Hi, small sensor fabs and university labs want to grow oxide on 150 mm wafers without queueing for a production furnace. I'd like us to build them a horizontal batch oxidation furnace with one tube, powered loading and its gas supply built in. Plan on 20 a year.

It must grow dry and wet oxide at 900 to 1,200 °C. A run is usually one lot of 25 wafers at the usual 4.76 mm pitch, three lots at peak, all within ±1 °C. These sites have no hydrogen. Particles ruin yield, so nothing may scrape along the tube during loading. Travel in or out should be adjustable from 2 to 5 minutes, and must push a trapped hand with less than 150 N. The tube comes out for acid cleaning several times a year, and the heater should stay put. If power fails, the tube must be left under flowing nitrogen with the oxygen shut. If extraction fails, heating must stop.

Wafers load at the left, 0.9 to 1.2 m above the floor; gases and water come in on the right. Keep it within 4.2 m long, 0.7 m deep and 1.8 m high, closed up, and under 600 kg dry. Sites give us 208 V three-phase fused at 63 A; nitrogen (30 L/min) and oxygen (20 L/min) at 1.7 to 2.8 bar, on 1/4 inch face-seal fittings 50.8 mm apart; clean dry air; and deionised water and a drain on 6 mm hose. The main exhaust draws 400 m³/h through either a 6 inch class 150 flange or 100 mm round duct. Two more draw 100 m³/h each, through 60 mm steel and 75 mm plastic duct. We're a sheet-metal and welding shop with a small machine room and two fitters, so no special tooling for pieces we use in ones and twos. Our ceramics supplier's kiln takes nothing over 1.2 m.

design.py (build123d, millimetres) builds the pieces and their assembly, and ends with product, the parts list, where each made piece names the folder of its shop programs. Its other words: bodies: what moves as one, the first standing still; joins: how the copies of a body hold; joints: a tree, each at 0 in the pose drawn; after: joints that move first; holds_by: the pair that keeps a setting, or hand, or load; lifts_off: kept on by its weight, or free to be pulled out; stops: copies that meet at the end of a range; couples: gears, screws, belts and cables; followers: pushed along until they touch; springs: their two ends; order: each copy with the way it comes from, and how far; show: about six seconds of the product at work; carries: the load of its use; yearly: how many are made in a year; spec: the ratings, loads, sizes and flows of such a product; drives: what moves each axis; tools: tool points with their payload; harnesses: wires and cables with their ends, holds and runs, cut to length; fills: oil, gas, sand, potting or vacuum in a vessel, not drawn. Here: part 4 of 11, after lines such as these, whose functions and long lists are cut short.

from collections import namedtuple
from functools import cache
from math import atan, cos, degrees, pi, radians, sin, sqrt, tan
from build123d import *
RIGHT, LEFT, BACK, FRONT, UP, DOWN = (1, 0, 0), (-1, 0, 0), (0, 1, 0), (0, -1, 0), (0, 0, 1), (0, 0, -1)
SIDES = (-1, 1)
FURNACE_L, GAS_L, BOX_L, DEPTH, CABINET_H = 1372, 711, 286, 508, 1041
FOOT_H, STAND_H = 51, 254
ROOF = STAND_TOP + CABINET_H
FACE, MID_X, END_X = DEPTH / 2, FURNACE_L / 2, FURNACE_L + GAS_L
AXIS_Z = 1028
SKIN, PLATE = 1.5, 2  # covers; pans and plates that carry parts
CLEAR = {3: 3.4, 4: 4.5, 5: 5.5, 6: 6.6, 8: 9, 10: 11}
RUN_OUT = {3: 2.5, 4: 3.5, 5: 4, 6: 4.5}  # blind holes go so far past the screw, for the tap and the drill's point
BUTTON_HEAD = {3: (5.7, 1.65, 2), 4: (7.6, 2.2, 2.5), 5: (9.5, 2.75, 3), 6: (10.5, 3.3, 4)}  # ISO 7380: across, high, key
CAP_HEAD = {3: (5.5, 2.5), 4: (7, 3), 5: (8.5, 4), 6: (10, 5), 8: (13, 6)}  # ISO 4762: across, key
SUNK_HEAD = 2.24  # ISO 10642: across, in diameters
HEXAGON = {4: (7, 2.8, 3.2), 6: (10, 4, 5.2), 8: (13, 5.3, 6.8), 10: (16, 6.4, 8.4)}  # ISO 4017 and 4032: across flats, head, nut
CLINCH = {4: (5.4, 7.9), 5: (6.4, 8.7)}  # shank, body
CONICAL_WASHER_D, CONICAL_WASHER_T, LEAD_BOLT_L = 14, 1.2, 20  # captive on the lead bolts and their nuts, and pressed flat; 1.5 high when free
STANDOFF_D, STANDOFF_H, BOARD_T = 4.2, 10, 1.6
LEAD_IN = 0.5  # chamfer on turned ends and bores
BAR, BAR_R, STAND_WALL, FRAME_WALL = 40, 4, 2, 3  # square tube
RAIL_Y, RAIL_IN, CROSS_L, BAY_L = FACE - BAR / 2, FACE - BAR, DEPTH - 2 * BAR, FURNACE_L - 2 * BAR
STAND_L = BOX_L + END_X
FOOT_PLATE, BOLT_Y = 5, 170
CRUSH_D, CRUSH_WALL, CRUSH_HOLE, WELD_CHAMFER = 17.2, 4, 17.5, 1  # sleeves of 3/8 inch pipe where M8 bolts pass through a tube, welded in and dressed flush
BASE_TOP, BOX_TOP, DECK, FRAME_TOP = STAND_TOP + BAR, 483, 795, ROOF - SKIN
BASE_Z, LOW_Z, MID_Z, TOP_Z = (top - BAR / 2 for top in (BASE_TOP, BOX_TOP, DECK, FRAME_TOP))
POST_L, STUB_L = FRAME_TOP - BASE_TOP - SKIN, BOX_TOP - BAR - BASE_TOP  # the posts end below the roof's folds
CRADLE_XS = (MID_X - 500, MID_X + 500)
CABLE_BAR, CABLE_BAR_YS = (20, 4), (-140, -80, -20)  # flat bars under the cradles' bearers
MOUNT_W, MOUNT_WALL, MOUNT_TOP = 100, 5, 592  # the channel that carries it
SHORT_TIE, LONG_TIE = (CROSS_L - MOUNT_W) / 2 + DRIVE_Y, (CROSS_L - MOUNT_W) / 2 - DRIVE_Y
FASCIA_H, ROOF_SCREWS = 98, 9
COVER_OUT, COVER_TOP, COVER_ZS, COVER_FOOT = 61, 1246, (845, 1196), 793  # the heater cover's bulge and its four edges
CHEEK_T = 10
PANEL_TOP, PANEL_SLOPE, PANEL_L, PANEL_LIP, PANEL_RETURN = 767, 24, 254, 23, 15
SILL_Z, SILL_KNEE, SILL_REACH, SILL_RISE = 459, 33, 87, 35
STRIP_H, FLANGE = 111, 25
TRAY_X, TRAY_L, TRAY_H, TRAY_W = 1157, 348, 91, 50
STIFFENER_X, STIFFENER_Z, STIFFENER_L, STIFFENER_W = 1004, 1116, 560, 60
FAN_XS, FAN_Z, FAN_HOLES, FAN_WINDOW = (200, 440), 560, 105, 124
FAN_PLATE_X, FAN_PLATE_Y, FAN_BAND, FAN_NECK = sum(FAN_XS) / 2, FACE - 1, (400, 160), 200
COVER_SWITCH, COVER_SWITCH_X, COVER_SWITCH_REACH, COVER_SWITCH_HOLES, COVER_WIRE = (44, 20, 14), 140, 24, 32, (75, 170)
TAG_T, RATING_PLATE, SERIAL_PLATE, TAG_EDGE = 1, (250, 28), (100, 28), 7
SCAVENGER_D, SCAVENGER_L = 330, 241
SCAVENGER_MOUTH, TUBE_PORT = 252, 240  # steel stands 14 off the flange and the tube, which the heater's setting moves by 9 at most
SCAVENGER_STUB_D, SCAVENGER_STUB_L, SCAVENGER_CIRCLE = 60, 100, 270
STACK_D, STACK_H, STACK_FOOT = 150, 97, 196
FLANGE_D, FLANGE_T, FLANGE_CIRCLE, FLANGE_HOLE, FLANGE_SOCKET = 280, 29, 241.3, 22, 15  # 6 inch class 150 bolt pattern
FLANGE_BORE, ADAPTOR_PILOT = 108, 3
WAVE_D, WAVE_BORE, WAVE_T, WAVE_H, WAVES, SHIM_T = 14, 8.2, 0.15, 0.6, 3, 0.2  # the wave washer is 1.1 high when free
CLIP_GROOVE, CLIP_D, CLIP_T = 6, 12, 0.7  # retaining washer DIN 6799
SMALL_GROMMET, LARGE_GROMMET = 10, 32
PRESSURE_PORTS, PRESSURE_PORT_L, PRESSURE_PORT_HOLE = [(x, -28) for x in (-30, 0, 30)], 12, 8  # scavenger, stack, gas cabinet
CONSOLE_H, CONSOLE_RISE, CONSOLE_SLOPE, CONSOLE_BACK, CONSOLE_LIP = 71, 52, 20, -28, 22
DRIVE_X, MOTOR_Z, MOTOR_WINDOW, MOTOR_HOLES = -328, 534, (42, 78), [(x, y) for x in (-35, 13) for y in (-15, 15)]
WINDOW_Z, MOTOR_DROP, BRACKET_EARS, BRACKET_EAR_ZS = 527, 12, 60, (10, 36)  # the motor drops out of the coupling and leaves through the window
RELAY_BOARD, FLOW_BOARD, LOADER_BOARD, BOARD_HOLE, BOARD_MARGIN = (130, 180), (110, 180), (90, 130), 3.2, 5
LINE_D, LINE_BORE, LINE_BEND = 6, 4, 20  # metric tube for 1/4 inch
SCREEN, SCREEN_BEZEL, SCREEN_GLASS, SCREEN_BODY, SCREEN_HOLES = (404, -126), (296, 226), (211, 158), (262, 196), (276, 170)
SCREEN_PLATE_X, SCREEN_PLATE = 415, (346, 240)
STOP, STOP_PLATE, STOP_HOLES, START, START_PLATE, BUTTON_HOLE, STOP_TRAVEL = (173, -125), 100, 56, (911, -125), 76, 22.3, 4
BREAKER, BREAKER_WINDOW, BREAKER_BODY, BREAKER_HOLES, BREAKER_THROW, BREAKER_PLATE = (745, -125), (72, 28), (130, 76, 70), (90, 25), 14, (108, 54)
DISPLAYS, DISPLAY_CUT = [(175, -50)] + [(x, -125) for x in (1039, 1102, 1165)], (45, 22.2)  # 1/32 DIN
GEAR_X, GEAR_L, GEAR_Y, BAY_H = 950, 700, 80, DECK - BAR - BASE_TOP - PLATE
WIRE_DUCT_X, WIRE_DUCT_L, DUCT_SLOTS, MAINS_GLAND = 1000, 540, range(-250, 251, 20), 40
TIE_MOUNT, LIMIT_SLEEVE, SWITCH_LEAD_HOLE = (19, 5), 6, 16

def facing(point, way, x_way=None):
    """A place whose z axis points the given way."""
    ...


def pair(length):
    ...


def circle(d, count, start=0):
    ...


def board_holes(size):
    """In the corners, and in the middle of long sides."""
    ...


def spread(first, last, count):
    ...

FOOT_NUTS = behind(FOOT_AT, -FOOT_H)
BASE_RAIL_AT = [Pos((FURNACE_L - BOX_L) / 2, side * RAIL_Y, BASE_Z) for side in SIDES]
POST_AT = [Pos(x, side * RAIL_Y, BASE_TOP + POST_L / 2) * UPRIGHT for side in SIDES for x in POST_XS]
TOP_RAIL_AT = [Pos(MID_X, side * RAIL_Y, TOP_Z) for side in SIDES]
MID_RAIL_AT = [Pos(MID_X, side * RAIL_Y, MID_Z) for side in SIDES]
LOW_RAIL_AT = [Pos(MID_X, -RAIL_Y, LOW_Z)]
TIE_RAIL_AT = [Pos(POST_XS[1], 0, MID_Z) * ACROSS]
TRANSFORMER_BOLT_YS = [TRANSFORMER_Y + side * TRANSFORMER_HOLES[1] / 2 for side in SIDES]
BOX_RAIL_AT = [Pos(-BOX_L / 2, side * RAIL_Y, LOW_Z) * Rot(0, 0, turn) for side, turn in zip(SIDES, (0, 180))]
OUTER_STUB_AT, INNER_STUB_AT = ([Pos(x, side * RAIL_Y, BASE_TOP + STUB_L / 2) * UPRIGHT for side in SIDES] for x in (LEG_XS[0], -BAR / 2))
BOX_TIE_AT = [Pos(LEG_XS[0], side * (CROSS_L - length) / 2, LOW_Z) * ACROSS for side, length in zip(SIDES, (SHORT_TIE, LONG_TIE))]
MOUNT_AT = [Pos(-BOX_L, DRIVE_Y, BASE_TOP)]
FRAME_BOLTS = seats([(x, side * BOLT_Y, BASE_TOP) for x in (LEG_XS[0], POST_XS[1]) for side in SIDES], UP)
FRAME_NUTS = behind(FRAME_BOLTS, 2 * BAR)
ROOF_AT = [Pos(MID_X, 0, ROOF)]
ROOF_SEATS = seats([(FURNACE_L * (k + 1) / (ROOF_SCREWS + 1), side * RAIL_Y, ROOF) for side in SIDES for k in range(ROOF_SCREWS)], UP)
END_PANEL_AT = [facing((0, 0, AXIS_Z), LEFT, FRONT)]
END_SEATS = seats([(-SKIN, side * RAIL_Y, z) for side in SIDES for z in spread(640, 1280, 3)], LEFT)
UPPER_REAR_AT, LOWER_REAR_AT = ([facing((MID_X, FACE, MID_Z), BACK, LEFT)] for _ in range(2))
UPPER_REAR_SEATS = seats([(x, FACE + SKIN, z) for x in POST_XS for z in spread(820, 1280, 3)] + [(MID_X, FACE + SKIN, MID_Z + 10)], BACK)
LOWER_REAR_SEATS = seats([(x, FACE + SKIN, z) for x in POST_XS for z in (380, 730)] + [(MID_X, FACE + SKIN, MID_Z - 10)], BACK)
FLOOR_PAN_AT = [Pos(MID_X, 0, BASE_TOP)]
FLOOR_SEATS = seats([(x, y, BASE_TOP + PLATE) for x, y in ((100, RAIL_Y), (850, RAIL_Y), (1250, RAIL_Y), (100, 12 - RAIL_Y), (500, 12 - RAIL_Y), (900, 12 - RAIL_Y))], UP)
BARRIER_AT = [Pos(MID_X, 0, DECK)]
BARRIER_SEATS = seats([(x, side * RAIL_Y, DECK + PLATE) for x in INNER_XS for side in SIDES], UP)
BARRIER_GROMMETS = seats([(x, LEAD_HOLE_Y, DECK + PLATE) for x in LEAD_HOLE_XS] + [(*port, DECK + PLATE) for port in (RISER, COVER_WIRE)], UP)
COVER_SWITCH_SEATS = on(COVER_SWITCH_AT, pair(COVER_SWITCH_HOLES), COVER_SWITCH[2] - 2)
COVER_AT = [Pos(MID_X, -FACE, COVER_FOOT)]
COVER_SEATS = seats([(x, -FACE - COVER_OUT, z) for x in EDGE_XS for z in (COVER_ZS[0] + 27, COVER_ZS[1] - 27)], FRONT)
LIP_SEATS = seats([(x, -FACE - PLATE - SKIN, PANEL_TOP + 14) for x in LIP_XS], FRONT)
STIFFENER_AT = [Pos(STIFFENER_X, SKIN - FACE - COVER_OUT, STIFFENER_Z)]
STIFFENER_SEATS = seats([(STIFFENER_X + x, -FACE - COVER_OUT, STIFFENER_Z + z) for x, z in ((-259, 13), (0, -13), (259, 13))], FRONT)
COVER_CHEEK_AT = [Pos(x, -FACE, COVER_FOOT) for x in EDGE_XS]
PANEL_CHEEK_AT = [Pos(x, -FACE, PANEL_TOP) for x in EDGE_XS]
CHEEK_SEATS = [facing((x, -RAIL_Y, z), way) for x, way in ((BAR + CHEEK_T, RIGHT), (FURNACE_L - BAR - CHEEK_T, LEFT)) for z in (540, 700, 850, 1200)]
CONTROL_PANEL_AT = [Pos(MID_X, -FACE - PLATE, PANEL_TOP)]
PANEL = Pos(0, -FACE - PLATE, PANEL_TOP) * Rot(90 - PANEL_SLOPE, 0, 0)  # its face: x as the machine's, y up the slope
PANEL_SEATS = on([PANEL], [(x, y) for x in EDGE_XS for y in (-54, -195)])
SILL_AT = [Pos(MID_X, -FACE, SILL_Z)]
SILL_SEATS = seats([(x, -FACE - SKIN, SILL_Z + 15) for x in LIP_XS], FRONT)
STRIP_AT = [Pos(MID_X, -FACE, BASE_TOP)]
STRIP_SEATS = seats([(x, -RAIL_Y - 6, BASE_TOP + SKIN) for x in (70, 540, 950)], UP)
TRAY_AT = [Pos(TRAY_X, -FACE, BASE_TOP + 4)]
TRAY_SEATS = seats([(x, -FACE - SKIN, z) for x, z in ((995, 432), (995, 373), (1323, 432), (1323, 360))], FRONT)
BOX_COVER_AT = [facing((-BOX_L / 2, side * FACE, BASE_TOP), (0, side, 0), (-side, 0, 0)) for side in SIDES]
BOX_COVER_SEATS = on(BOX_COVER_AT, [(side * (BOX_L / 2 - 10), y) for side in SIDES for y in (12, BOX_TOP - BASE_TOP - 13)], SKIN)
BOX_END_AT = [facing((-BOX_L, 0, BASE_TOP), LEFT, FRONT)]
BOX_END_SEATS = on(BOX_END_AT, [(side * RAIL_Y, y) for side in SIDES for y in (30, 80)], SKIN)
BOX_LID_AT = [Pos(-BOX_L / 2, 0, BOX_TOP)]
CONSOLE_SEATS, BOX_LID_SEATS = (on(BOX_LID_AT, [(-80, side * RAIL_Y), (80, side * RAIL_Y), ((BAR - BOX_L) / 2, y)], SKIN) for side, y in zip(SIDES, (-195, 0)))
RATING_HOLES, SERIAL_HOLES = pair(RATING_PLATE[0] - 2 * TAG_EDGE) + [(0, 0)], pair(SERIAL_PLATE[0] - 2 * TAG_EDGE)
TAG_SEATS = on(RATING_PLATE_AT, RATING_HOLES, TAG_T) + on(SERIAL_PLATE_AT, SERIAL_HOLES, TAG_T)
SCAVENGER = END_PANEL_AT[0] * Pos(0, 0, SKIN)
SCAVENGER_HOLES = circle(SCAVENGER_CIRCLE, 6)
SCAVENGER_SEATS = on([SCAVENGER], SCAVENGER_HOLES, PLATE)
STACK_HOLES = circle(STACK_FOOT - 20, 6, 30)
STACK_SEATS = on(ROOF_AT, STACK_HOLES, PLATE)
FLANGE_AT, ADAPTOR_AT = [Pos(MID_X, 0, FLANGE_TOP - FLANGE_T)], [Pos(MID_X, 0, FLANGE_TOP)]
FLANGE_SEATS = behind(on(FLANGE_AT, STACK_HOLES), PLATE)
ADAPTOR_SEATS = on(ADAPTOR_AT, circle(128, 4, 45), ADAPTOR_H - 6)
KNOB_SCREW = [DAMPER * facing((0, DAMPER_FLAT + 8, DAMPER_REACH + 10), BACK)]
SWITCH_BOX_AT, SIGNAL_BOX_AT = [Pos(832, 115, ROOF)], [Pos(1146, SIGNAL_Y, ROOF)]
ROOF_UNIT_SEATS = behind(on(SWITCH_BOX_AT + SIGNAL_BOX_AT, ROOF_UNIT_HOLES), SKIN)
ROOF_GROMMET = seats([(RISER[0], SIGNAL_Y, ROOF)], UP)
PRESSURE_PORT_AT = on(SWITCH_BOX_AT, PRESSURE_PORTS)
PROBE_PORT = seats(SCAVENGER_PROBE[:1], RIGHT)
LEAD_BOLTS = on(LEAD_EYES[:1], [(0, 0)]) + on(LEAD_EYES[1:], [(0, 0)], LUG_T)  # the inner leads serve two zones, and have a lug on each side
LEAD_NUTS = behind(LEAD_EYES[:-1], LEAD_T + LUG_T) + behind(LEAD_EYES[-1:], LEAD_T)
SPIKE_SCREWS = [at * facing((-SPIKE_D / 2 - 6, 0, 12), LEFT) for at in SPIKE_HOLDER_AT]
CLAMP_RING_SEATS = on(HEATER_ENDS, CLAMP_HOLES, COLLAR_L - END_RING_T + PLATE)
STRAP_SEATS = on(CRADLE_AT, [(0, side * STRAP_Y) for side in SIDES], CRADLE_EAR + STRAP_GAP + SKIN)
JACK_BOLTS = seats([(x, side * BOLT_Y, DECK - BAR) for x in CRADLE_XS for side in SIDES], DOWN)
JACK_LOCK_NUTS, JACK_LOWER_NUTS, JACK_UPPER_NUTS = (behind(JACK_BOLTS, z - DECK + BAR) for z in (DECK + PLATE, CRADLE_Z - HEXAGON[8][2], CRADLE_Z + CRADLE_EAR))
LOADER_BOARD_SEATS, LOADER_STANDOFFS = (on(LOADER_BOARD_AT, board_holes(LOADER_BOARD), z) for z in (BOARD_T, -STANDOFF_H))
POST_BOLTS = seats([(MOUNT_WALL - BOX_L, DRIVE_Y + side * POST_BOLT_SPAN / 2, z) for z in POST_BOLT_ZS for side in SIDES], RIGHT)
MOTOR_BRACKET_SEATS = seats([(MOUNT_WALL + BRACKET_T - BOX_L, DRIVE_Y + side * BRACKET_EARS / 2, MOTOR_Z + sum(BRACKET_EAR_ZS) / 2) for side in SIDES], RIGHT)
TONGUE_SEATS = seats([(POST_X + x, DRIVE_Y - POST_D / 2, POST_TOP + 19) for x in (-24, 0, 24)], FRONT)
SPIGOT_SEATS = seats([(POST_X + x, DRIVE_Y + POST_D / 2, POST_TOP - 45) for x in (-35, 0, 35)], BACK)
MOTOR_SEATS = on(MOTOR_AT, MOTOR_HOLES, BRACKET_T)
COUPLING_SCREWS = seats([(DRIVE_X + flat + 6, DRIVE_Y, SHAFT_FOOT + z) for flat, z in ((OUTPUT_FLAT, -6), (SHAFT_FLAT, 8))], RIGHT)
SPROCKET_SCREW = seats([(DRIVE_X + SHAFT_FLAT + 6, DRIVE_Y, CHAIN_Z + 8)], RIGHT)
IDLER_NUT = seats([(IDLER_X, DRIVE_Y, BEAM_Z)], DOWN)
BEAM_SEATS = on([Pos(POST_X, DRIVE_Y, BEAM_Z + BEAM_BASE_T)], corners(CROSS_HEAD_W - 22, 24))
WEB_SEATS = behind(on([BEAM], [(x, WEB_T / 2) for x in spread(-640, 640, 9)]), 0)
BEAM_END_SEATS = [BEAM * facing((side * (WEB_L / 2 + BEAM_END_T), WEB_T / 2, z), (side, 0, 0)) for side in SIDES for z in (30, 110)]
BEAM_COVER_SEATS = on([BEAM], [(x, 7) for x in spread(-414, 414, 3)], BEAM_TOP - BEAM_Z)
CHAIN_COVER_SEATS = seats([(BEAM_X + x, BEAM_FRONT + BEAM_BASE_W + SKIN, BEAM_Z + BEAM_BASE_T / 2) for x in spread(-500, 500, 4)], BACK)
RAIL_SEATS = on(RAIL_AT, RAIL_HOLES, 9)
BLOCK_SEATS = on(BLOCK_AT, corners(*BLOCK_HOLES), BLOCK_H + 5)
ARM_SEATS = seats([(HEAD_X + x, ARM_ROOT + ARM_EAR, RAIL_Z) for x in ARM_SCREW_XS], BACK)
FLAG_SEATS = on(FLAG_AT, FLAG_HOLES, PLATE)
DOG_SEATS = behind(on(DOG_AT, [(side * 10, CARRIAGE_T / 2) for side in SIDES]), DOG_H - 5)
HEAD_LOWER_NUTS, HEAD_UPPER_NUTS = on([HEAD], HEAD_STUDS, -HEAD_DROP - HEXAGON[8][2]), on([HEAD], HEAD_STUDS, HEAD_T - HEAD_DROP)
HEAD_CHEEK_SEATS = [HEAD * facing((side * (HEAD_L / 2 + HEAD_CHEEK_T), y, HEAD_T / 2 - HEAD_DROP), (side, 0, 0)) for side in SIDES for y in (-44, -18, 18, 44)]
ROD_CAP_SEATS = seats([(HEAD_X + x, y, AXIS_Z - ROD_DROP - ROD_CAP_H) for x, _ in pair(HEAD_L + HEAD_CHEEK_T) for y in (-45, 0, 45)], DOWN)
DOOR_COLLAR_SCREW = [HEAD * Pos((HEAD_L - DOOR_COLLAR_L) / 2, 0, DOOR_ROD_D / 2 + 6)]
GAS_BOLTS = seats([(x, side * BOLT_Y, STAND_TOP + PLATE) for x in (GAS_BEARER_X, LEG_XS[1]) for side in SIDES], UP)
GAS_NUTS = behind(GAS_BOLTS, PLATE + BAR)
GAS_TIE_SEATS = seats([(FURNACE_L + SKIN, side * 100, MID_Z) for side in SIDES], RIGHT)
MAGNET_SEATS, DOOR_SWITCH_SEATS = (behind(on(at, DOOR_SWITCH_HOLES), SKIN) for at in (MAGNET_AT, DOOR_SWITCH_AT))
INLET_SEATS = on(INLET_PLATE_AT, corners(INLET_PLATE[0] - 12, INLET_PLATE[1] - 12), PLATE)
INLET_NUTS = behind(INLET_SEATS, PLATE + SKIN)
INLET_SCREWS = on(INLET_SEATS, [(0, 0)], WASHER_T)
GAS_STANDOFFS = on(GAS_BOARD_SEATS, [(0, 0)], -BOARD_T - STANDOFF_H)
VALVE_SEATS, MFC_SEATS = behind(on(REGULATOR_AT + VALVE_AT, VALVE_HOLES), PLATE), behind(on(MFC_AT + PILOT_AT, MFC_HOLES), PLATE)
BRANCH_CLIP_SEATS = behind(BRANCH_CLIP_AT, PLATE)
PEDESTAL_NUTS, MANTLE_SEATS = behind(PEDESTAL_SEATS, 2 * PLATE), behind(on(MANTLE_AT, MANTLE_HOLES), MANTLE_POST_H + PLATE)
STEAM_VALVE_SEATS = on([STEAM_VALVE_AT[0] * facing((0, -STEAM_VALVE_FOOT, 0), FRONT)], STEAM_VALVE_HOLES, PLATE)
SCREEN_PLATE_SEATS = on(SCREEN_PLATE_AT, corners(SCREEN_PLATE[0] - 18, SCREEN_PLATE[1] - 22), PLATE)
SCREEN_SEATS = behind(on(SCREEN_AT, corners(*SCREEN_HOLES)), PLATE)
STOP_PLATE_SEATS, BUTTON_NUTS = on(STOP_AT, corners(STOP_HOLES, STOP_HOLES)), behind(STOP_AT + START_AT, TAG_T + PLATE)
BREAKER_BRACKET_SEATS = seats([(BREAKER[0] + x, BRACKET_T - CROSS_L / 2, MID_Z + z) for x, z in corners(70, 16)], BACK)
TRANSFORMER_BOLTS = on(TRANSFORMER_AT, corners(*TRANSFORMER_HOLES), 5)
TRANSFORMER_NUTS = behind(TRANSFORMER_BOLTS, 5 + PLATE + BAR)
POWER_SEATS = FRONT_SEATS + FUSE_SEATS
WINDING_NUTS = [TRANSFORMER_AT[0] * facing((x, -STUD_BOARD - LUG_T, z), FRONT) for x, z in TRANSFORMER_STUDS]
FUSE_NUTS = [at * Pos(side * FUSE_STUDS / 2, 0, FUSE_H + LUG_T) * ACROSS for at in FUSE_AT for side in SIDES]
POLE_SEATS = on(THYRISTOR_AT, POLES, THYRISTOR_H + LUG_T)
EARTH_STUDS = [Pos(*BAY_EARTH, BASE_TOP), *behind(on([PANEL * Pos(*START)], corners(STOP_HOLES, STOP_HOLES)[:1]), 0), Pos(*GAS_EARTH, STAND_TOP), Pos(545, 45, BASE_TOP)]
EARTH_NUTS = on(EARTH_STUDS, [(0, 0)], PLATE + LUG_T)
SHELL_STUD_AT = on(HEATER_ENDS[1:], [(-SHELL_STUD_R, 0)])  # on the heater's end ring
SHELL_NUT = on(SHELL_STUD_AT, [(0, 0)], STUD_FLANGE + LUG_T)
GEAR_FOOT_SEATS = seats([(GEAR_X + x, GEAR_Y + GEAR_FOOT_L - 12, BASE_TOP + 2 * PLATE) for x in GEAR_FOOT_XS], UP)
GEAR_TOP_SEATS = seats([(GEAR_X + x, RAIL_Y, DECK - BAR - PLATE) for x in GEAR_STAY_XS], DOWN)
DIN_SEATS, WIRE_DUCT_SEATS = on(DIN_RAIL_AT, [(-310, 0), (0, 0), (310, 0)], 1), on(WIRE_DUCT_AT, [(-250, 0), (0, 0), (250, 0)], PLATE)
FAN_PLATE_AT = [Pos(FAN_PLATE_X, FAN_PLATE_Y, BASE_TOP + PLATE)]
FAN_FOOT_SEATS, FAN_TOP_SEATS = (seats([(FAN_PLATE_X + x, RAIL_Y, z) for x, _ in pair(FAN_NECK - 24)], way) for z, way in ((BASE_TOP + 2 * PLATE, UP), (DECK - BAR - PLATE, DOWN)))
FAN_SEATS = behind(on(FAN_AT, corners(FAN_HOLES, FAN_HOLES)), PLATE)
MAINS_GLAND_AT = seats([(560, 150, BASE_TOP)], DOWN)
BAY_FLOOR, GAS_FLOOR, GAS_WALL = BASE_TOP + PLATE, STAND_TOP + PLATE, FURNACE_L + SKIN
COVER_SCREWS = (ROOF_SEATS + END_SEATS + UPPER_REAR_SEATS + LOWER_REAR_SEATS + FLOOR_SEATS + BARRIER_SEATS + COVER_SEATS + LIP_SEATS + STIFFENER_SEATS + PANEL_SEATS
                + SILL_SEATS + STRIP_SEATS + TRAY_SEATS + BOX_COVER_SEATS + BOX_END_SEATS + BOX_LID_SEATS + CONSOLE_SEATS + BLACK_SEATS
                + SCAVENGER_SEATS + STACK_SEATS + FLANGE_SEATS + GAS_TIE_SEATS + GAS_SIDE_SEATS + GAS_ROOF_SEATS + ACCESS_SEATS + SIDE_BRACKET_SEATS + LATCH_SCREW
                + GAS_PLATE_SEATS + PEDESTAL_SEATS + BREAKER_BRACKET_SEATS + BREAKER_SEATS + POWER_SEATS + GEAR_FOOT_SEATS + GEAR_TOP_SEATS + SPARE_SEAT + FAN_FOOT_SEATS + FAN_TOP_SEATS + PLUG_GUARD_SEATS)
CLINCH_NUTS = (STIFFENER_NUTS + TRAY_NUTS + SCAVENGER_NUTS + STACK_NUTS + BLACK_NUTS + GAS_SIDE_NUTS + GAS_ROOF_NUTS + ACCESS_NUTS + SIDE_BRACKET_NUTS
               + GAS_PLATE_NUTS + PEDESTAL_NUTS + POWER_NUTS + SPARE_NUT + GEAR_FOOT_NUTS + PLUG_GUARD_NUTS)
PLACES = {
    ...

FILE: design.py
    "Button screw M4x8": ROOF_UNIT_SEATS + MOTOR_SEATS + MAGNET_SEATS + DOOR_SWITCH_SEATS + INLET_SCREWS + MFC_SEATS + BRANCH_CLIP_SEATS + SCREEN_PLATE_SEATS + SCREEN_SEATS + STOP_PLATE_SEATS + DIN_SEATS + WIRE_DUCT_SEATS + STEAM_VALVE_SEATS,
    "Button screw M4x10": BEAM_COVER_SEATS + CHAIN_COVER_SEATS + FLAG_SEATS + FAN_SEATS,
    "Washer M4": INLET_SEATS,
    "Button screw M5x8": VALVE_SEATS + MOTOR_BRACKET_SEATS,
    "Button screw M5x10": COVER_SCREWS,
    "Button screw M5x20": BEAM_END_SEATS + COVER_SWITCH_SEATS,
    "Button screw M6x16": TONGUE_SEATS + SPIGOT_SEATS,
    "Button screw M6x20": WEB_SEATS,
    "Cap screw M4x25": DOG_SEATS,
    "Cap screw M5x10": BLOCK_SEATS,
    "Cap screw M5x16": CHEEK_SEATS + STRAP_SEATS,
    "Cap screw M5x20": RAIL_SEATS,
    "Cap screw M5x25": ADAPTOR_SEATS,
    "Cap screw M5x30": CLAMP_RING_SEATS,
    "Cap screw M5x50": MANTLE_SEATS,
    "Cap screw M6x12": POLE_SEATS,
    "Cap screw M6x20": ARM_SEATS,
    "Cap screw M6x30": ROD_CAP_SEATS,
    "Cap screw M6x35": HEAD_CHEEK_SEATS,
    "Cap screw M8x25": POST_BOLTS,
    "Cap screw M8x55": GAS_BOLTS,
    "Sunk screw M6x25": BEAM_SEATS,
    "Set screw M4x6": SPIKE_SCREWS + COUPLING_SCREWS + SPROCKET_SCREW + DOOR_COLLAR_SCREW,
    "Set screw M4x8": KNOB_SCREW,
    "Bolt M8x60": TRANSFORMER_BOLTS,
    "Bolt M8x90": FRAME_BOLTS,
    "Bolt M8x100": JACK_BOLTS,
    "Nut M6": IDLER_NUT + SHELL_NUT,
    "Nut M8": (FRAME_NUTS + GAS_NUTS + TRANSFORMER_NUTS + JACK_LOCK_NUTS + JACK_LOWER_NUTS + JACK_UPPER_NUTS + HEAD_LOWER_NUTS + HEAD_UPPER_NUTS
               + WINDING_NUTS + FUSE_NUTS),
    "Nut M10": FOOT_NUTS,
    "Lead bolt": LEAD_BOLTS,
    "Lead nut": LEAD_NUTS,
    "Clinch nut M4": INLET_NUTS,
    "Clinch nut M5": CLINCH_NUTS,
    "Earth stud": EARTH_STUDS,
    "Shell stud": SHELL_STUD_AT,
    "Earth lock nut": EARTH_NUTS,
    "Standoff": LOADER_STANDOFFS + GAS_STANDOFFS,
}


# ---------------------------------------------------------------- Features, used inside BuildPart
CUT = Mode.SUBTRACT
ON_BASE = (Align.CENTER, Align.CENTER, Align.MIN)


def block(x0, x1, y0, y1, z0, z1, mode=Mode.ADD):
    with Locations(((x0 + x1) / 2, (y0 + y1) / 2, (z0 + z1) / 2)):
        Box(abs(x1 - x0), abs(y1 - y0), abs(z1 - z0), mode=mode)


def pad(length, width, start, end, radius=0, at=((0, 0),), plane=Plane.XY, mode=Mode.ADD):
    """Rectangles on the plane, extruded from start to end."""
    with BuildSketch(plane.offset(start)) as outline:
        with Locations(*at):
            RectangleRounded(length, width, radius) if radius else Rectangle(length, width)
    extrude(outline.sketch, end - start, mode=mode)


def boss(d, start, end, at=((0, 0),), plane=Plane.XY, mode=Mode.ADD):
    with BuildSketch(plane.offset(start)) as outline:
        with Locations(*at):
            Circle(d / 2)
    extrude(outline.sketch, end - start, mode=mode)


def bore(d, start, end, at=((0, 0),), plane=Plane.XY):
    boss(d, start, end, at, plane, CUT)


def slot(length, width, start, end, at=((0, 0),), angle=0, plane=Plane.XY):
    with BuildSketch(plane.offset(start)) as outline:
        with Locations(*at):
            SlotOverall(length, width, rotation=angle)
    extrude(outline.sketch, end - start, mode=CUT)


def hexagon(flats, start, end, plane=Plane.XY, mode=Mode.ADD):
    with BuildSketch(plane.offset(start)) as outline:
        RegularPolygon(flats / 2, 6, major_radius=False)
    extrude(outline.sketch, end - start, mode=mode)


def outline_of(points, plane):
    """A sketch through points (u, v), or (u, v, radius) where the corner is round."""
    with BuildSketch(plane) as outline:
        Polygon(*[point[:2] for point in points], align=None)
        for u, v, radius in (point for point in points if len(point) == 3):
            fillet(outline.vertices().sort_by_distance((u, v, 0))[0], radius)
    return outline.sketch


def prism(points, start, end, plane=Plane.XY, mode=Mode.ADD):
    extrude(outline_of(points, plane.offset(start)), end - start, dir=plane.z_dir, mode=mode)


def turned(points, mode=Mode.ADD):
    """The profile (radius, z) revolved about z."""
    revolve(outline_of(points, Plane.XZ), Axis.Z, mode=mode)


def folded(line, thick, start, end, plane=Plane.YZ):
    """Sheet folded along a line of corners. The metal lies left of the line; the inside radius is one thickness."""
    points = [Vector(*point) for point in line]
    ways = [(b - a).normalized() for a, b in zip(points, points[1:])]
    near, far = [], []
    for point, before, after in zip(points, ways[:1] + ways, ways + ways[-1:]):
        across = point + Vector(-before.Y - after.Y, before.X + after.X) * (thick / (1 + before.dot(after)))
        turn = before.cross(after).Z
        radii = [(), ()] if abs(turn) < 1e-6 else [(2 * thick,), (thick,)] if turn > 0 else [(thick,), (2 * thick,)]
        near.append((point.X, point.Y, *radii[0]))
        far.append((across.X, across.Y, *radii[1]))
    prism(near + far[::-1], start, end, plane)


def bent_tube(points, d, inside, radius):
    """Tube bent through the corners; the first of them is the piece's origin."""
    with BuildLine() as path:
        FilletPolyline(*[Vector(point) - Vector(points[0]) for point in points], radius=radius)
    with BuildSketch(Plane(origin=(0, 0, 0), z_dir=Vector(points[1]) - Vector(points[0]))) as ring:
        Circle(d / 2)
        Circle(inside / 2, mode=CUT)
    sweep(ring.sketch, path.wire())


def drill(places, screws, d, depth=12):
    """Holes under the screws, in the piece that stands at these places. Tapped holes have the thread's diameter."""
    with Locations(*[at.inverse() * screw * Pos(0, 0, -depth) for at in places for screw in screws]):
        Cylinder(d / 2, depth, align=ON_BASE, mode=CUT)


def tap(places, screws, d, length):
    """Blind threads for screws of this length."""
    drill(places, screws, d, length + RUN_OUT[d])


def rims(piece, *rings):
    """The round edges (diameter, z) about the piece's axis."""
    return [edge for edge in piece.edges().filter_by(GeomType.CIRCLE) for d, z in rings if abs(2 * edge.radius - d) < 1e-3 and (edge.arc_center - Vector(0, 0, z)).length < 1e-3]


# ---------------------------------------------------------------- Standard parts
@cache
def make_button_screw(d, length):
    across, high, key = BUTTON_HEAD[d]
    with BuildPart() as screw:
        with BuildSketch(Plane.XZ):
            with BuildLine():
                Polyline((0.65 * key, high), (0, high), (0, -length), (d / 2, -length), (d / 2, 0), (across / 2, 0), (across / 2, 0.15 * high))
                RadiusArc((0.65 * key, high), (across / 2, 0.15 * high), 0.6 * across)
            make_face()
        revolve(axis=Axis.Z)
        hexagon(key, 0.3 * high, high, mode=CUT)
    return screw.part


@cache
def make_cap_screw(d, length):
    across, key = CAP_HEAD[d]
    with BuildPart() as screw:
        boss(across, 0, d)
        boss(d, -length, 0)
        hexagon(key, 0.45 * d, d, mode=CUT)
    return screw.part


@cache
def make_sunk_screw(d, length):
    with BuildPart() as screw:
        turned([(0, 0), (SUNK_HEAD * d / 2, 0), (d / 2, (1 - SUNK_HEAD) * d / 2), (d / 2, -length), (0, -length)])
        hexagon(BUTTON_HEAD[d][2], -0.4 * d, 0, mode=CUT)
    return screw.part


@cache
def make_set_screw(d, length):
    with BuildPart() as screw:
        boss(d, -length, 0)
        hexagon(d / 2, -d / 2, 0, mode=CUT)
    return screw.part


@cache
def make_hex_bolt(d, length):
    with BuildPart() as bolt:
        hexagon(HEXAGON[d][0], 0, HEXAGON[d][1])
        boss(d, -length, 0)
    return bolt.part


@cache
def make_nut(d, flats=None, high=None):
    with BuildPart() as nut:
        hexagon(flats or HEXAGON[d][0], 0, high or HEXAGON[d][2])
        Hole(d / 2)
    return nut.part


@cache
def make_lead_bolt():
    with BuildPart() as bolt:
        boss(CONICAL_WASHER_D, 0, CONICAL_WASHER_T)
        hexagon(HEXAGON[8][0], CONICAL_WASHER_T, CONICAL_WASHER_T + HEXAGON[8][1])
        boss(8, CONICAL_WASHER_T - LEAD_BOLT_L, 0)
    return bolt.part


@cache
def make_lead_nut():
    with BuildPart() as nut:
        boss(CONICAL_WASHER_D, 0, CONICAL_WASHER_T)
        hexagon(HEXAGON[8][0], CONICAL_WASHER_T, CONICAL_WASHER_T + HEXAGON[8][2])
        Hole(4)
    return nut.part


@cache
def make_clinch_nut(d):
    with BuildPart() as nut:
        boss(CLINCH[d][1], 0, 2)
        boss(CLINCH[d][0], -0.9, 0)
        Hole(d / 2)
    return nut.part


@cache
def make_pin(d, start, end):
    with BuildPart() as pin:
        boss(d, start, end)
    return pin.part


@cache
def make_ring(outside, inside, high):
    with BuildPart() as ring:
        boss(outside, 0, high)
        bore(inside, 0, high)
    return ring.part


@cache
def make_grommet(hole, inside, sheet):
    r = hole / 2
    with BuildPart() as grommet:
        turned([(inside / 2, 2), (r + 2, 2, 1), (r + 2, 0), (r, 0), (r, -sheet), (r + 1, -sheet), (r, -sheet - 2), (inside / 2, -sheet - 2)])
    return grommet.part


@cache
def make_retaining_washer():
    with BuildPart() as washer:
        boss(CLIP_D, 0, CLIP_T)
        bore(CLIP_GROOVE, 0, CLIP_T)
        prism([(1, -2.6), (CLIP_D / 2, -3.4), (CLIP_D / 2, 3.4), (1, 2.6)], 0, CLIP_T, mode=CUT)
    return washer.part


@cache
def make_lock_nut():
    flats, _, high = HEXAGON[6]
    with BuildPart() as nut:
        hexagon(flats, 0, high)
        turned([(0, high), (4.7, high), (4, 7), (0, 7)])  # the crown round the insert
        Hole(3)
    return nut.part


@cache
def make_wave_washer():
    rise, steps = (WAVE_H - WAVE_T) / 2, 12 * WAVES
    with BuildPart() as washer:
        with BuildLine() as edges:
            for d in (WAVE_BORE, WAVE_D):
                Spline(*[(x, y, rise * (1 + cos(2 * pi * WAVES * k / steps))) for k, (x, y) in enumerate(circle(d, steps))], periodic=True)
        extrude(Face.make_surface_from_curves(*edges.edges()), WAVE_T, dir=UP)
    return washer.part


def bare_board(size):
    with BuildPart() as board:
        pad(*size, 0, BOARD_T)
        bore(BOARD_HOLE, 0, BOARD_T, board_holes(size))
    return board.part


# ---------------------------------------------------------------- Stand and frame
def square_tube(length, wall, places=(), screws=(), bolts=(), mitres=()):
    """Square tube along x, tapped M5 under the screws, drilled through for the bolts' sleeves at x, and mitred at these ends."""
    with BuildPart() as tube:
        with BuildSketch(Plane.YZ):
            RectangleRounded(BAR, BAR, BAR_R)
            RectangleRounded(BAR - 2 * wall, BAR - 2 * wall, BAR_R - wall, mode=CUT)
        extrude(amount=length / 2, both=True)
        if screws:
            drill(places, screws, 5, 20)
        if bolts:
            with Locations(*[facing((x, 0, side * BAR / 2), (0, 0, side)) for x in bolts for side in SIDES]):
                CounterSinkHole(CRUSH_HOLE / 2, CRUSH_HOLE / 2 + WELD_CHAMFER, 2 * wall, 90)
        for end in mitres:
            prism([(end * length / 2, BAR / 2), (end * length / 2, -BAR / 2), (end * (length / 2 - BAR), -BAR / 2)], -BAR, BAR, Plane.XZ, CUT)
    return tube.part


@cache
def make_stand_top_rail():
    return square_tube(STAND_L, STAND_WALL, mitres=SIDES)


@cache
def make_stand_low_rail():
    return square_tube(STAND_L - 2 * BAR, STAND_WALL)


@cache
def make_stand_leg():
    return square_tube(STAND_H - FOOT_PLATE, STAND_WALL, mitres=[1])


@cache
def make_stand_post():
    return square_tube(STAND_H - 2 * BAR, STAND_WALL)


@cache
def make_stand_tie_rail():
    return square_tube(CROSS_L, STAND_WALL)


@cache
def make_crush_sleeve():
    return make_ring(CRUSH_D, CRUSH_D - 2 * CRUSH_WALL, BAR)


@cache
def make_stand_cross_rail():
    return square_tube(CROSS_L, STAND_WALL, bolts=(-BOLT_Y, BOLT_Y))


@cache
def make_foot_plate():
    with BuildPart() as plate:
        pad(BAR, BAR, 0, FOOT_PLATE, BAR_R)
        Hole(CLEAR[10] / 2)
    return plate.part


@cache
def make_levelling_foot():
    with BuildPart() as foot:
        turned([(0, 0), (15, 0), (15, 5), (8, 16), (5, 16), (5, 75), (0, 75)])
        hexagon(14, 16, 23)
    return foot.part


@cache
def make_front_base_rail():
    with BuildPart() as rail:
        add(square_tube(BOX_L + FURNACE_L, FRAME_WALL, BASE_RAIL_AT[:1], FLOOR_SEATS + STRIP_SEATS))
        drill(BASE_RAIL_AT[:1], TAG_SEATS, 3)
    return rail.part


@cache
def make_rear_base_rail():
    return square_tube(BOX_L + FURNACE_L, FRAME_WALL, BASE_RAIL_AT[1:], FLOOR_SEATS + FAN_FOOT_SEATS + COVER_SWITCH_SEATS)


@cache
def make_front_left_post():
    return square_tube(POST_L, FRAME_WALL, POST_AT[0:1], END_SEATS + CHEEK_SEATS)


@cache
def make_front_right_post():
    return square_tube(POST_L, FRAME_WALL, POST_AT[1:2], CHEEK_SEATS)


@cache
def make_rear_left_post():
    return square_tube(POST_L, FRAME_WALL, POST_AT[2:3], END_SEATS + UPPER_REAR_SEATS + LOWER_REAR_SEATS)


@cache
def make_rear_right_post():
    return square_tube(POST_L, FRAME_WALL, POST_AT[3:4], UPPER_REAR_SEATS + LOWER_REAR_SEATS)


@cache
def make_top_rail():
    return square_tube(BAY_L, FRAME_WALL, TOP_RAIL_AT[:1], ROOF_SEATS)


@cache
def make_front_mid_rail():
    return square_tube(BAY_L, FRAME_WALL, MID_RAIL_AT[:1], LIP_SEATS + BARRIER_SEATS + COVER_SWITCH_SEATS + BREAKER_BRACKET_SEATS)


@cache
def make_rear_mid_rail():
    return square_tube(BAY_L, FRAME_WALL, MID_RAIL_AT[1:], BARRIER_SEATS + COVER_SWITCH_SEATS + GEAR_TOP_SEATS + FAN_TOP_SEATS + UPPER_REAR_SEATS + LOWER_REAR_SEATS)


@cache
def make_low_rail():
    return square_tube(BAY_L, FRAME_WALL, LOW_RAIL_AT, SILL_SEATS)


@cache
def make_cross_rail():
    return square_tube(CROSS_L, FRAME_WALL)


@cache
def make_tie_rail():
    return square_tube(CROSS_L, FRAME_WALL, TIE_RAIL_AT, GAS_TIE_SEATS)


@cache
def make_bearer():
    return square_tube(CROSS_L, FRAME_WALL, bolts=(-BOLT_Y, BOLT_Y))


@cache
def make_transformer_bearer():
    return square_tube(CROSS_L, FRAME_WALL, bolts=TRANSFORMER_BOLT_YS)


@cache
def make_cable_bar():
    with BuildPart() as bar:
        Box(CRADLE_XS[1] - CRADLE_XS[0] + BAR - 2 * BAR_R, *CABLE_BAR)
    return bar.part


@cache
def make_box_rail():
    return square_tube(BOX_L, FRAME_WALL, BOX_RAIL_AT[:1], BOX_COVER_SEATS + CONSOLE_SEATS)


@cache
def make_outer_stub():
    return square_tube(STUB_L, FRAME_WALL, OUTER_STUB_AT, BOX_COVER_SEATS + BOX_END_SEATS[:2])


@cache
def make_inner_stub():
    return square_tube(STUB_L, FRAME_WALL, INNER_STUB_AT, BOX_COVER_SEATS)


@cache
def make_short_box_tie():
    return square_tube(SHORT_TIE, FRAME_WALL, BOX_TIE_AT[:1], CONSOLE_SEATS)


@cache
def make_long_box_tie():
    return square_tube(LONG_TIE, FRAME_WALL, BOX_TIE_AT[1:], BOX_LID_SEATS)


def motor_window(z0):
    """The opening through which the gear motor reaches into the post, in a piece whose origin is at the height z0."""
    pad(MOTOR_WINDOW[0], MOTOR_WINDOW[1], -10, 10, 2, [(0, WINDOW_Z - z0)], Plane.YZ, CUT)


@cache
def make_post_mount():
    high = MOUNT_TOP - BASE_TOP - MOUNT_WALL / 2  # the rib stands half proud, for a corner weld
    with BuildPart() as channel:
        folded([(BAR, MOUNT_W / 2), (0, MOUNT_W / 2), (0, -MOUNT_W / 2), (BAR, -MOUNT_W / 2)], MOUNT_WALL, 0, high, Plane.XY)
        motor_window(BASE_TOP)
        drill(MOUNT_AT, POST_BOLTS, CLEAR[8])
        drill(MOUNT_AT, MOTOR_BRACKET_SEATS, 5)
    return channel.part


@cache
def make_mount_rib():
    """It closes the channel's top, and leads the pull of the upper post bolts past the motor's window into the flanges."""
    half = MOUNT_W / 2 - MOUNT_WALL
    with BuildPart() as rib:
        prism([(MOUNT_WALL, -half, MOUNT_WALL + 1), (BAR, -half, 2), (BAR, half, 2), (MOUNT_WALL, half, MOUNT_WALL + 1)], -MOUNT_WALL, 0)
    return rib.part

# ---------------------------------------------------------------- Covers of the furnace
@cache
def make_roof_cap():
    out = FACE + SKIN
    with BuildPart() as cap:
        folded([(out, -BAR), (out, 0), (-out, 0), (-out, -FASCIA_H)], SKIN, -MID_X, MID_X - 2)
        bore(STACK_D - 2 * SKIN, -SKIN, 0)
        drill(ROOF_AT, ROOF_SEATS, CLEAR[5])
        drill(ROOF_AT, STACK_SEATS, CLINCH[5][0])
        drill(ROOF_AT, ROOF_UNIT_SEATS, CLEAR[4])
        drill(ROOF_AT, ROOF_GROMMET, SMALL_GROMMET)
        drill(ROOF_AT, SWITCH_BOX_AT, SWITCH_LEAD_HOLE)
        drill(ROOF_AT, PRESSURE_PORT_AT, PRESSURE_PORT_HOLE)
    return cap.part


@cache
def make_end_panel():
    with BuildPart() as panel:
        block(-FACE, FACE, BOX_TOP - AXIS_Z, FRAME_TOP - AXIS_Z, 0, SKIN)
        bore(TUBE_PORT, 0, SKIN)
        drill(END_PANEL_AT, END_SEATS, CLEAR[5])
        drill(END_PANEL_AT, SCAVENGER_SEATS, CLINCH[5][0])
        drill(END_PANEL_AT, PROBE_PORT, PRESSURE_PORT_HOLE, 20)
    return panel.part


@cache
def make_upper_rear_panel():
    with BuildPart() as panel:
        block(2 - MID_X, MID_X, 1, ROOF - BAR - MID_Z - 1, 0, SKIN)
        drill(UPPER_REAR_AT, UPPER_REAR_SEATS, CLEAR[5])
    return panel.part


@cache
def make_lower_rear_panel():
    """The power bay's service cover. It carries nothing, and lifts away."""
    with BuildPart() as panel:
        block(2 - MID_X, MID_X, BASE_TOP - MID_Z - 5, -1, 0, SKIN)
        pad(FAN_WINDOW, FAN_WINDOW, 0, SKIN, 6, [(MID_X - x, FAN_Z - MID_Z) for x in FAN_XS], mode=CUT)
        drill(LOWER_REAR_AT, LOWER_REAR_SEATS, CLEAR[5])
    return panel.part


@cache
def make_fan_plate():
    """It stands between the rear rails, and keeps the fans guarded while the cover is off."""
    half, neck, middle, lip = FAN_BAND[0] / 2, FAN_NECK / 2, FAN_Z - BAY_FLOOR, RAIL_Y - FAN_PLATE_Y - 9
    side = [(neck, 0), (neck, middle - FAN_BAND[1] / 2, 10), (half, middle - FAN_BAND[1] / 2, 6), (half, middle + FAN_BAND[1] / 2, 6), (neck, middle + FAN_BAND[1] / 2, 10), (neck, BAY_H)]
    with BuildPart() as plate:
        folded([(lip, 0), (0, 0), (0, BAY_H), (lip, BAY_H)], PLATE, -half, half)
        prism(side + [(-x, *rest) for x, *rest in side[::-1]], -1, 1 - lip, Plane.XZ, Mode.INTERSECT)
        for rise in spread(-48, 48, 9):  # finger-proof grilles before the fans
            slot(round(2 * sqrt(56 ** 2 - rise ** 2)), 7, 0, PLATE, [(x - FAN_PLATE_X, middle + rise) for x in FAN_XS], plane=Plane.XZ)
        drill(FAN_PLATE_AT, FAN_FOOT_SEATS + FAN_TOP_SEATS, CLEAR[5])
        drill(FAN_PLATE_AT, FAN_SEATS, CLEAR[4])
    return plate.part


@cache
def make_floor_pan():
    with BuildPart() as pan:
        block(1 - BAY_L / 2, BAY_L / 2 - 1, FLANGE - FACE - 1, FACE - 4, 0, PLATE)
        drill(FLOOR_PAN_AT, FLOOR_SEATS + FAN_FOOT_SEATS, CLEAR[5])
        drill(FLOOR_PAN_AT, COVER_SWITCH_SEATS, CLEAR[5], 20)
        drill(FLOOR_PAN_AT, TRANSFORMER_BOLTS, CLEAR[8])
        drill(FLOOR_PAN_AT, EARTH_NUTS, 6)
        drill(FLOOR_PAN_AT, POWER_SEATS + GEAR_FOOT_SEATS, CLINCH[5][0])
        drill(FLOOR_PAN_AT, MAINS_GLAND_AT, MAINS_GLAND + 0.5)
    return pan.part


@cache
def make_heat_barrier():
    with BuildPart() as deck:
        pad(BAY_L - 2, DEPTH - 8, 0, PLATE)
        slot(90, 10, 0, PLATE, [(x, y) for x in spread(-60, 420, 5) for y in spread(0, 200, 5)])  # the fans' air crosses the bay on both sides of the gear plate, and goes on to the heater
        drill(BARRIER_AT, BARRIER_SEATS, CLEAR[5])
        drill(BARRIER_AT, COVER_SWITCH_SEATS, CLEAR[5], 20)
        drill(BARRIER_AT, BARRIER_GROMMETS, LARGE_GROMMET)
        drill(BARRIER_AT, JACK_BOLTS, CLEAR[8], 2 * BAR)
    return deck.part


@cache
def make_heater_cover():
    low, high, top = (z - COVER_FOOT for z in (*COVER_ZS, COVER_TOP))
    lip = -PLATE - SKIN
    with BuildPart() as cover:
        folded([(-1, top), (-COVER_OUT, high), (-COVER_OUT, low), (lip, 0), (lip, PANEL_TOP + 1 - COVER_FOOT)], SKIN, -BAY_L / 2 - 3, BAY_L / 2 + 3)
        drill(COVER_AT, COVER_SEATS + LIP_SEATS + STIFFENER_SEATS, CLEAR[5])
    return cover.part


@cache
def make_cover_switch():
    length, width, high = COVER_SWITCH
    with BuildPart() as switch:
        pad(length, width, 0, high - 2, 2)
        pad(width - 2, width, 0, high)
        boss(6, -COVER_SWITCH_REACH, 0, [(0, high / 2)], Plane.XZ)
        bore(CLEAR[5], 0, high, pair(COVER_SWITCH_HOLES))
    return switch.part


@cache
def make_cover_stiffener():
    half = STIFFENER_W / 2
    with BuildPart() as channel:
        folded([(15, half), (0, half), (0, -half), (15, -half)], SKIN, -STIFFENER_L / 2, STIFFENER_L / 2)
        drill(STIFFENER_AT, STIFFENER_SEATS, CLINCH[5][0])
    return channel.part


@cache
def make_cover_cheek():
    low, high, top = (z - COVER_FOOT for z in (*COVER_ZS, COVER_TOP))
    with BuildPart() as cheek:
        prism([(BAR - 4, 6), (BAR - 4, top - 3), (0, top - 3), (SKIN - COVER_OUT, high - 2), (SKIN - COVER_OUT, low + 2), (-6, 6)], -CHEEK_T / 2, CHEEK_T / 2, Plane.YZ)
        drill(COVER_CHEEK_AT[:1], COVER_SEATS, 5, 16)
        drill(COVER_CHEEK_AT[:1], CHEEK_SEATS, CLEAR[5])
    return cheek.part


def down_panel(length, under=0):
    """The point (y, z) so far down the control panel's slope, and so far under its face, from the slope's top."""
    a = radians(PANEL_SLOPE)
    return (under * cos(a) - length * sin(a), -under * sin(a) - length * cos(a))


@cache
def make_panel_cheek():
    (y0, z0), (y1, z1), (y2, z2) = down_panel(4, PLATE), down_panel(PANEL_L - 5, PLATE), down_panel(PANEL_L - 5, 100)
    rail = DECK - BAR - PANEL_TOP - 4
    with BuildPart() as cheek:
        prism([(y0 - PLATE, z0), (y1 - PLATE, z1), (y2 - PLATE, z2 + 6), (BAR - 4, z2 + 6), (BAR - 4, rail), (-0.5, rail), (-0.5, z0)], -CHEEK_T / 2, CHEEK_T / 2, Plane.YZ)
        drill(PANEL_CHEEK_AT[:1], PANEL_SEATS, 5, 16)
        drill(PANEL_CHEEK_AT[:1], CHEEK_SEATS, CLEAR[5])
    return cheek.part


@cache
def make_control_panel():
    face = Plane(CONTROL_PANEL_AT[0].inverse() * PANEL)
    with BuildPart() as panel:
        folded([(0, PANEL_LIP), (0, 0), down_panel(PANEL_L), down_panel(PANEL_L, PANEL_RETURN)], PLATE, -BAY_L / 2 - 3, BAY_L / 2 + 3)
        pad(SCREEN_PLATE[0] - 16, SCREEN_BODY[1] + 4, -PLATE, 0, 3, [(SCREEN_PLATE_X, SCREEN[1])], face, CUT)
        pad(*DISPLAY_CUT, -PLATE, 0, at=DISPLAYS, plane=face, mode=CUT)
        pad(*BREAKER_WINDOW, -PLATE, 0, at=[BREAKER], plane=face, mode=CUT)
        bore(BUTTON_HOLE, -PLATE, 0, [STOP, START], face)
        drill(CONTROL_PANEL_AT, PANEL_SEATS + LIP_SEATS, CLEAR[5])
        drill(CONTROL_PANEL_AT, SCREEN_PLATE_SEATS + STOP_PLATE_SEATS, 4)
        drill(CONTROL_PANEL_AT, EARTH_NUTS, 6)
    return panel.part


@cache
def make_panel_sill():
    with BuildPart() as sill:
        folded([(-SKIN - SILL_REACH, SILL_KNEE + SILL_RISE), (-SKIN, SILL_KNEE), (-SKIN, 0)], SKIN, -BAY_L / 2, BAY_L / 2)
        drill(SILL_AT, SILL_SEATS, CLEAR[5])
    return sill.part


@cache
def make_bottom_strip():
    with BuildPart() as strip:
        folded([(-SKIN, STRIP_H), (-SKIN, 0), (FLANGE - SKIN, 0)], SKIN, 4 - BAY_L / 2, BAY_L / 2 - 4)
        for side in SIDES:  # the ends lap the posts, with a relief beside the fold
            block(side * (BAY_L / 2 - 4), side * (MID_X - 1), -SKIN, 0, 0, STRIP_H)
            block(side * (BAY_L / 2 - 4), side * (BAY_L / 2 - 2), -SKIN, 0, 0, 3 * SKIN, CUT)
        drill(STRIP_AT, STRIP_SEATS + TRAY_SEATS, CLEAR[5])
    return strip.part


@cache
def make_cable_tray():
    with BuildPart() as tray:
        folded([(0, TRAY_H), (0, 0), (TRAY_W, 0), (TRAY_W, 35)], SKIN, -TRAY_L / 2, TRAY_L / 2)
        drill(TRAY_AT, TRAY_SEATS, CLINCH[5][0])
    return tray.part


@cache
def make_box_cover():
    with BuildPart() as cover:
        block(-BOX_L / 2, BOX_L / 2, 0, BOX_TOP - BASE_TOP - 1, 0, SKIN)
        drill(BOX_COVER_AT[:1], BOX_COVER_SEATS, CLEAR[5])
    return cover.part


@cache
def make_box_end():
    with BuildPart() as cover:
        block(-FACE, FACE, 0, BOX_TOP - BASE_TOP - 1, 0, SKIN)
        drill(BOX_END_AT, BOX_END_SEATS, CLEAR[5])
        drill(BOX_END_AT, POST_BOLTS, CLEAR[8])
    return cover.part


@cache
def make_box_floor():
    half = BOX_L / 2 - BAR - 1
    with BuildPart() as floor:
        block(-half, half, 4 - FACE, FACE - 4, 0, PLATE)
        block(-half, BOX_L / 2, 1 - CROSS_L / 2, CROSS_L / 2 - 1, 0, PLATE)
    return floor.part


@cache
def make_box_lid():
    with BuildPart() as lid:
        block(-BOX_L / 2, BOX_L / 2 - 2, CONSOLE_BACK + 1, FACE, 0, SKIN)
        drill(BOX_LID_AT, BOX_LID_SEATS, CLEAR[5])
    return lid.part


def tag(length, width, holes=()):
    """A blank legend plate."""
    with BuildPart() as plate:
        pad(length, width, 0, TAG_T, 1)
        for d, points in holes:
            bore(d, 0, TAG_T, points)
    return plate.part


@cache
def make_rating_plate():
    return tag(*RATING_PLATE, [(CLEAR[3], RATING_HOLES)])


@cache
def make_serial_plate():
    return tag(*SERIAL_PLATE, [(CLEAR[3], SERIAL_HOLES)])


@cache
def make_screen_tag():
    return tag(126, 16)


# ---------------------------------------------------------------- Scavenger, stack and roof
@cache
def make_scavenger_barrel():
    with BuildPart() as barrel:
        boss(SCAVENGER_D, 0, SCAVENGER_L)
        bore(SCAVENGER_D - 2 * SKIN, 0, SCAVENGER_L)
        bore(SCAVENGER_STUB_D + 0.2, -SCAVENGER_D, 0, [(0, SCAVENGER_L / 2)], Plane.YZ)  # exhaust
    return barrel.part


@cache
def make_scavenger_back():
    with BuildPart() as ring:
        boss(SCAVENGER_D - 2 * SKIN, 0, PLATE)
        bore(TUBE_PORT, 0, PLATE)
        bore(CLEAR[5], 0, PLATE, SCAVENGER_HOLES)
        drill([SCAVENGER], PROBE_PORT, LINE_D + 0.2, 20)
    return ring.part


@cache
def make_scavenger_front():
    return make_ring(SCAVENGER_D - 2 * SKIN, SCAVENGER_MOUTH, PLATE)


@cache
def make_scavenger_stub():
    return make_ring(SCAVENGER_STUB_D, SCAVENGER_STUB_D - 2 * SKIN, SCAVENGER_STUB_L)


@cache
def make_stack_pipe():
    return make_ring(STACK_D, STACK_D - 2 * SKIN, STACK_H)


@cache
def make_stack_foot():
    with BuildPart() as ring:
        boss(STACK_FOOT, 0, PLATE)
        bore(STACK_D, 0, PLATE)
        bore(CLEAR[5], 0, PLATE, STACK_HOLES)
    return ring.part


@cache
def make_stack_flange():
    r, inside, socket = FLANGE_D / 2, FLANGE_BORE / 2, STACK_D / 2 + 0.1
    with BuildPart() as flange:
        turned([(socket, 0), (r, 0, 2), (r, FLANGE_T, 2), (inside, FLANGE_T), (inside, FLANGE_SOCKET), (socket, FLANGE_SOCKET)])
        chamfer(rims(flange, (2 * socket, 0), (FLANGE_BORE, FLANGE_T)), 2 * LEAD_IN)
        bore(FLANGE_HOLE, 0, FLANGE_T, circle(FLANGE_CIRCLE, 8))
        drill(FLANGE_AT, ADAPTOR_SEATS, 5, 30)
        tap(FLANGE_AT, FLANGE_SEATS, 5, 10)
    return flange.part


@cache
def make_flange_plug():
    with BuildPart() as plug:
        boss(FLANGE_HOLE + 0.1, -20, 0)
        hexagon(24, 0, 13)
    return plug.part
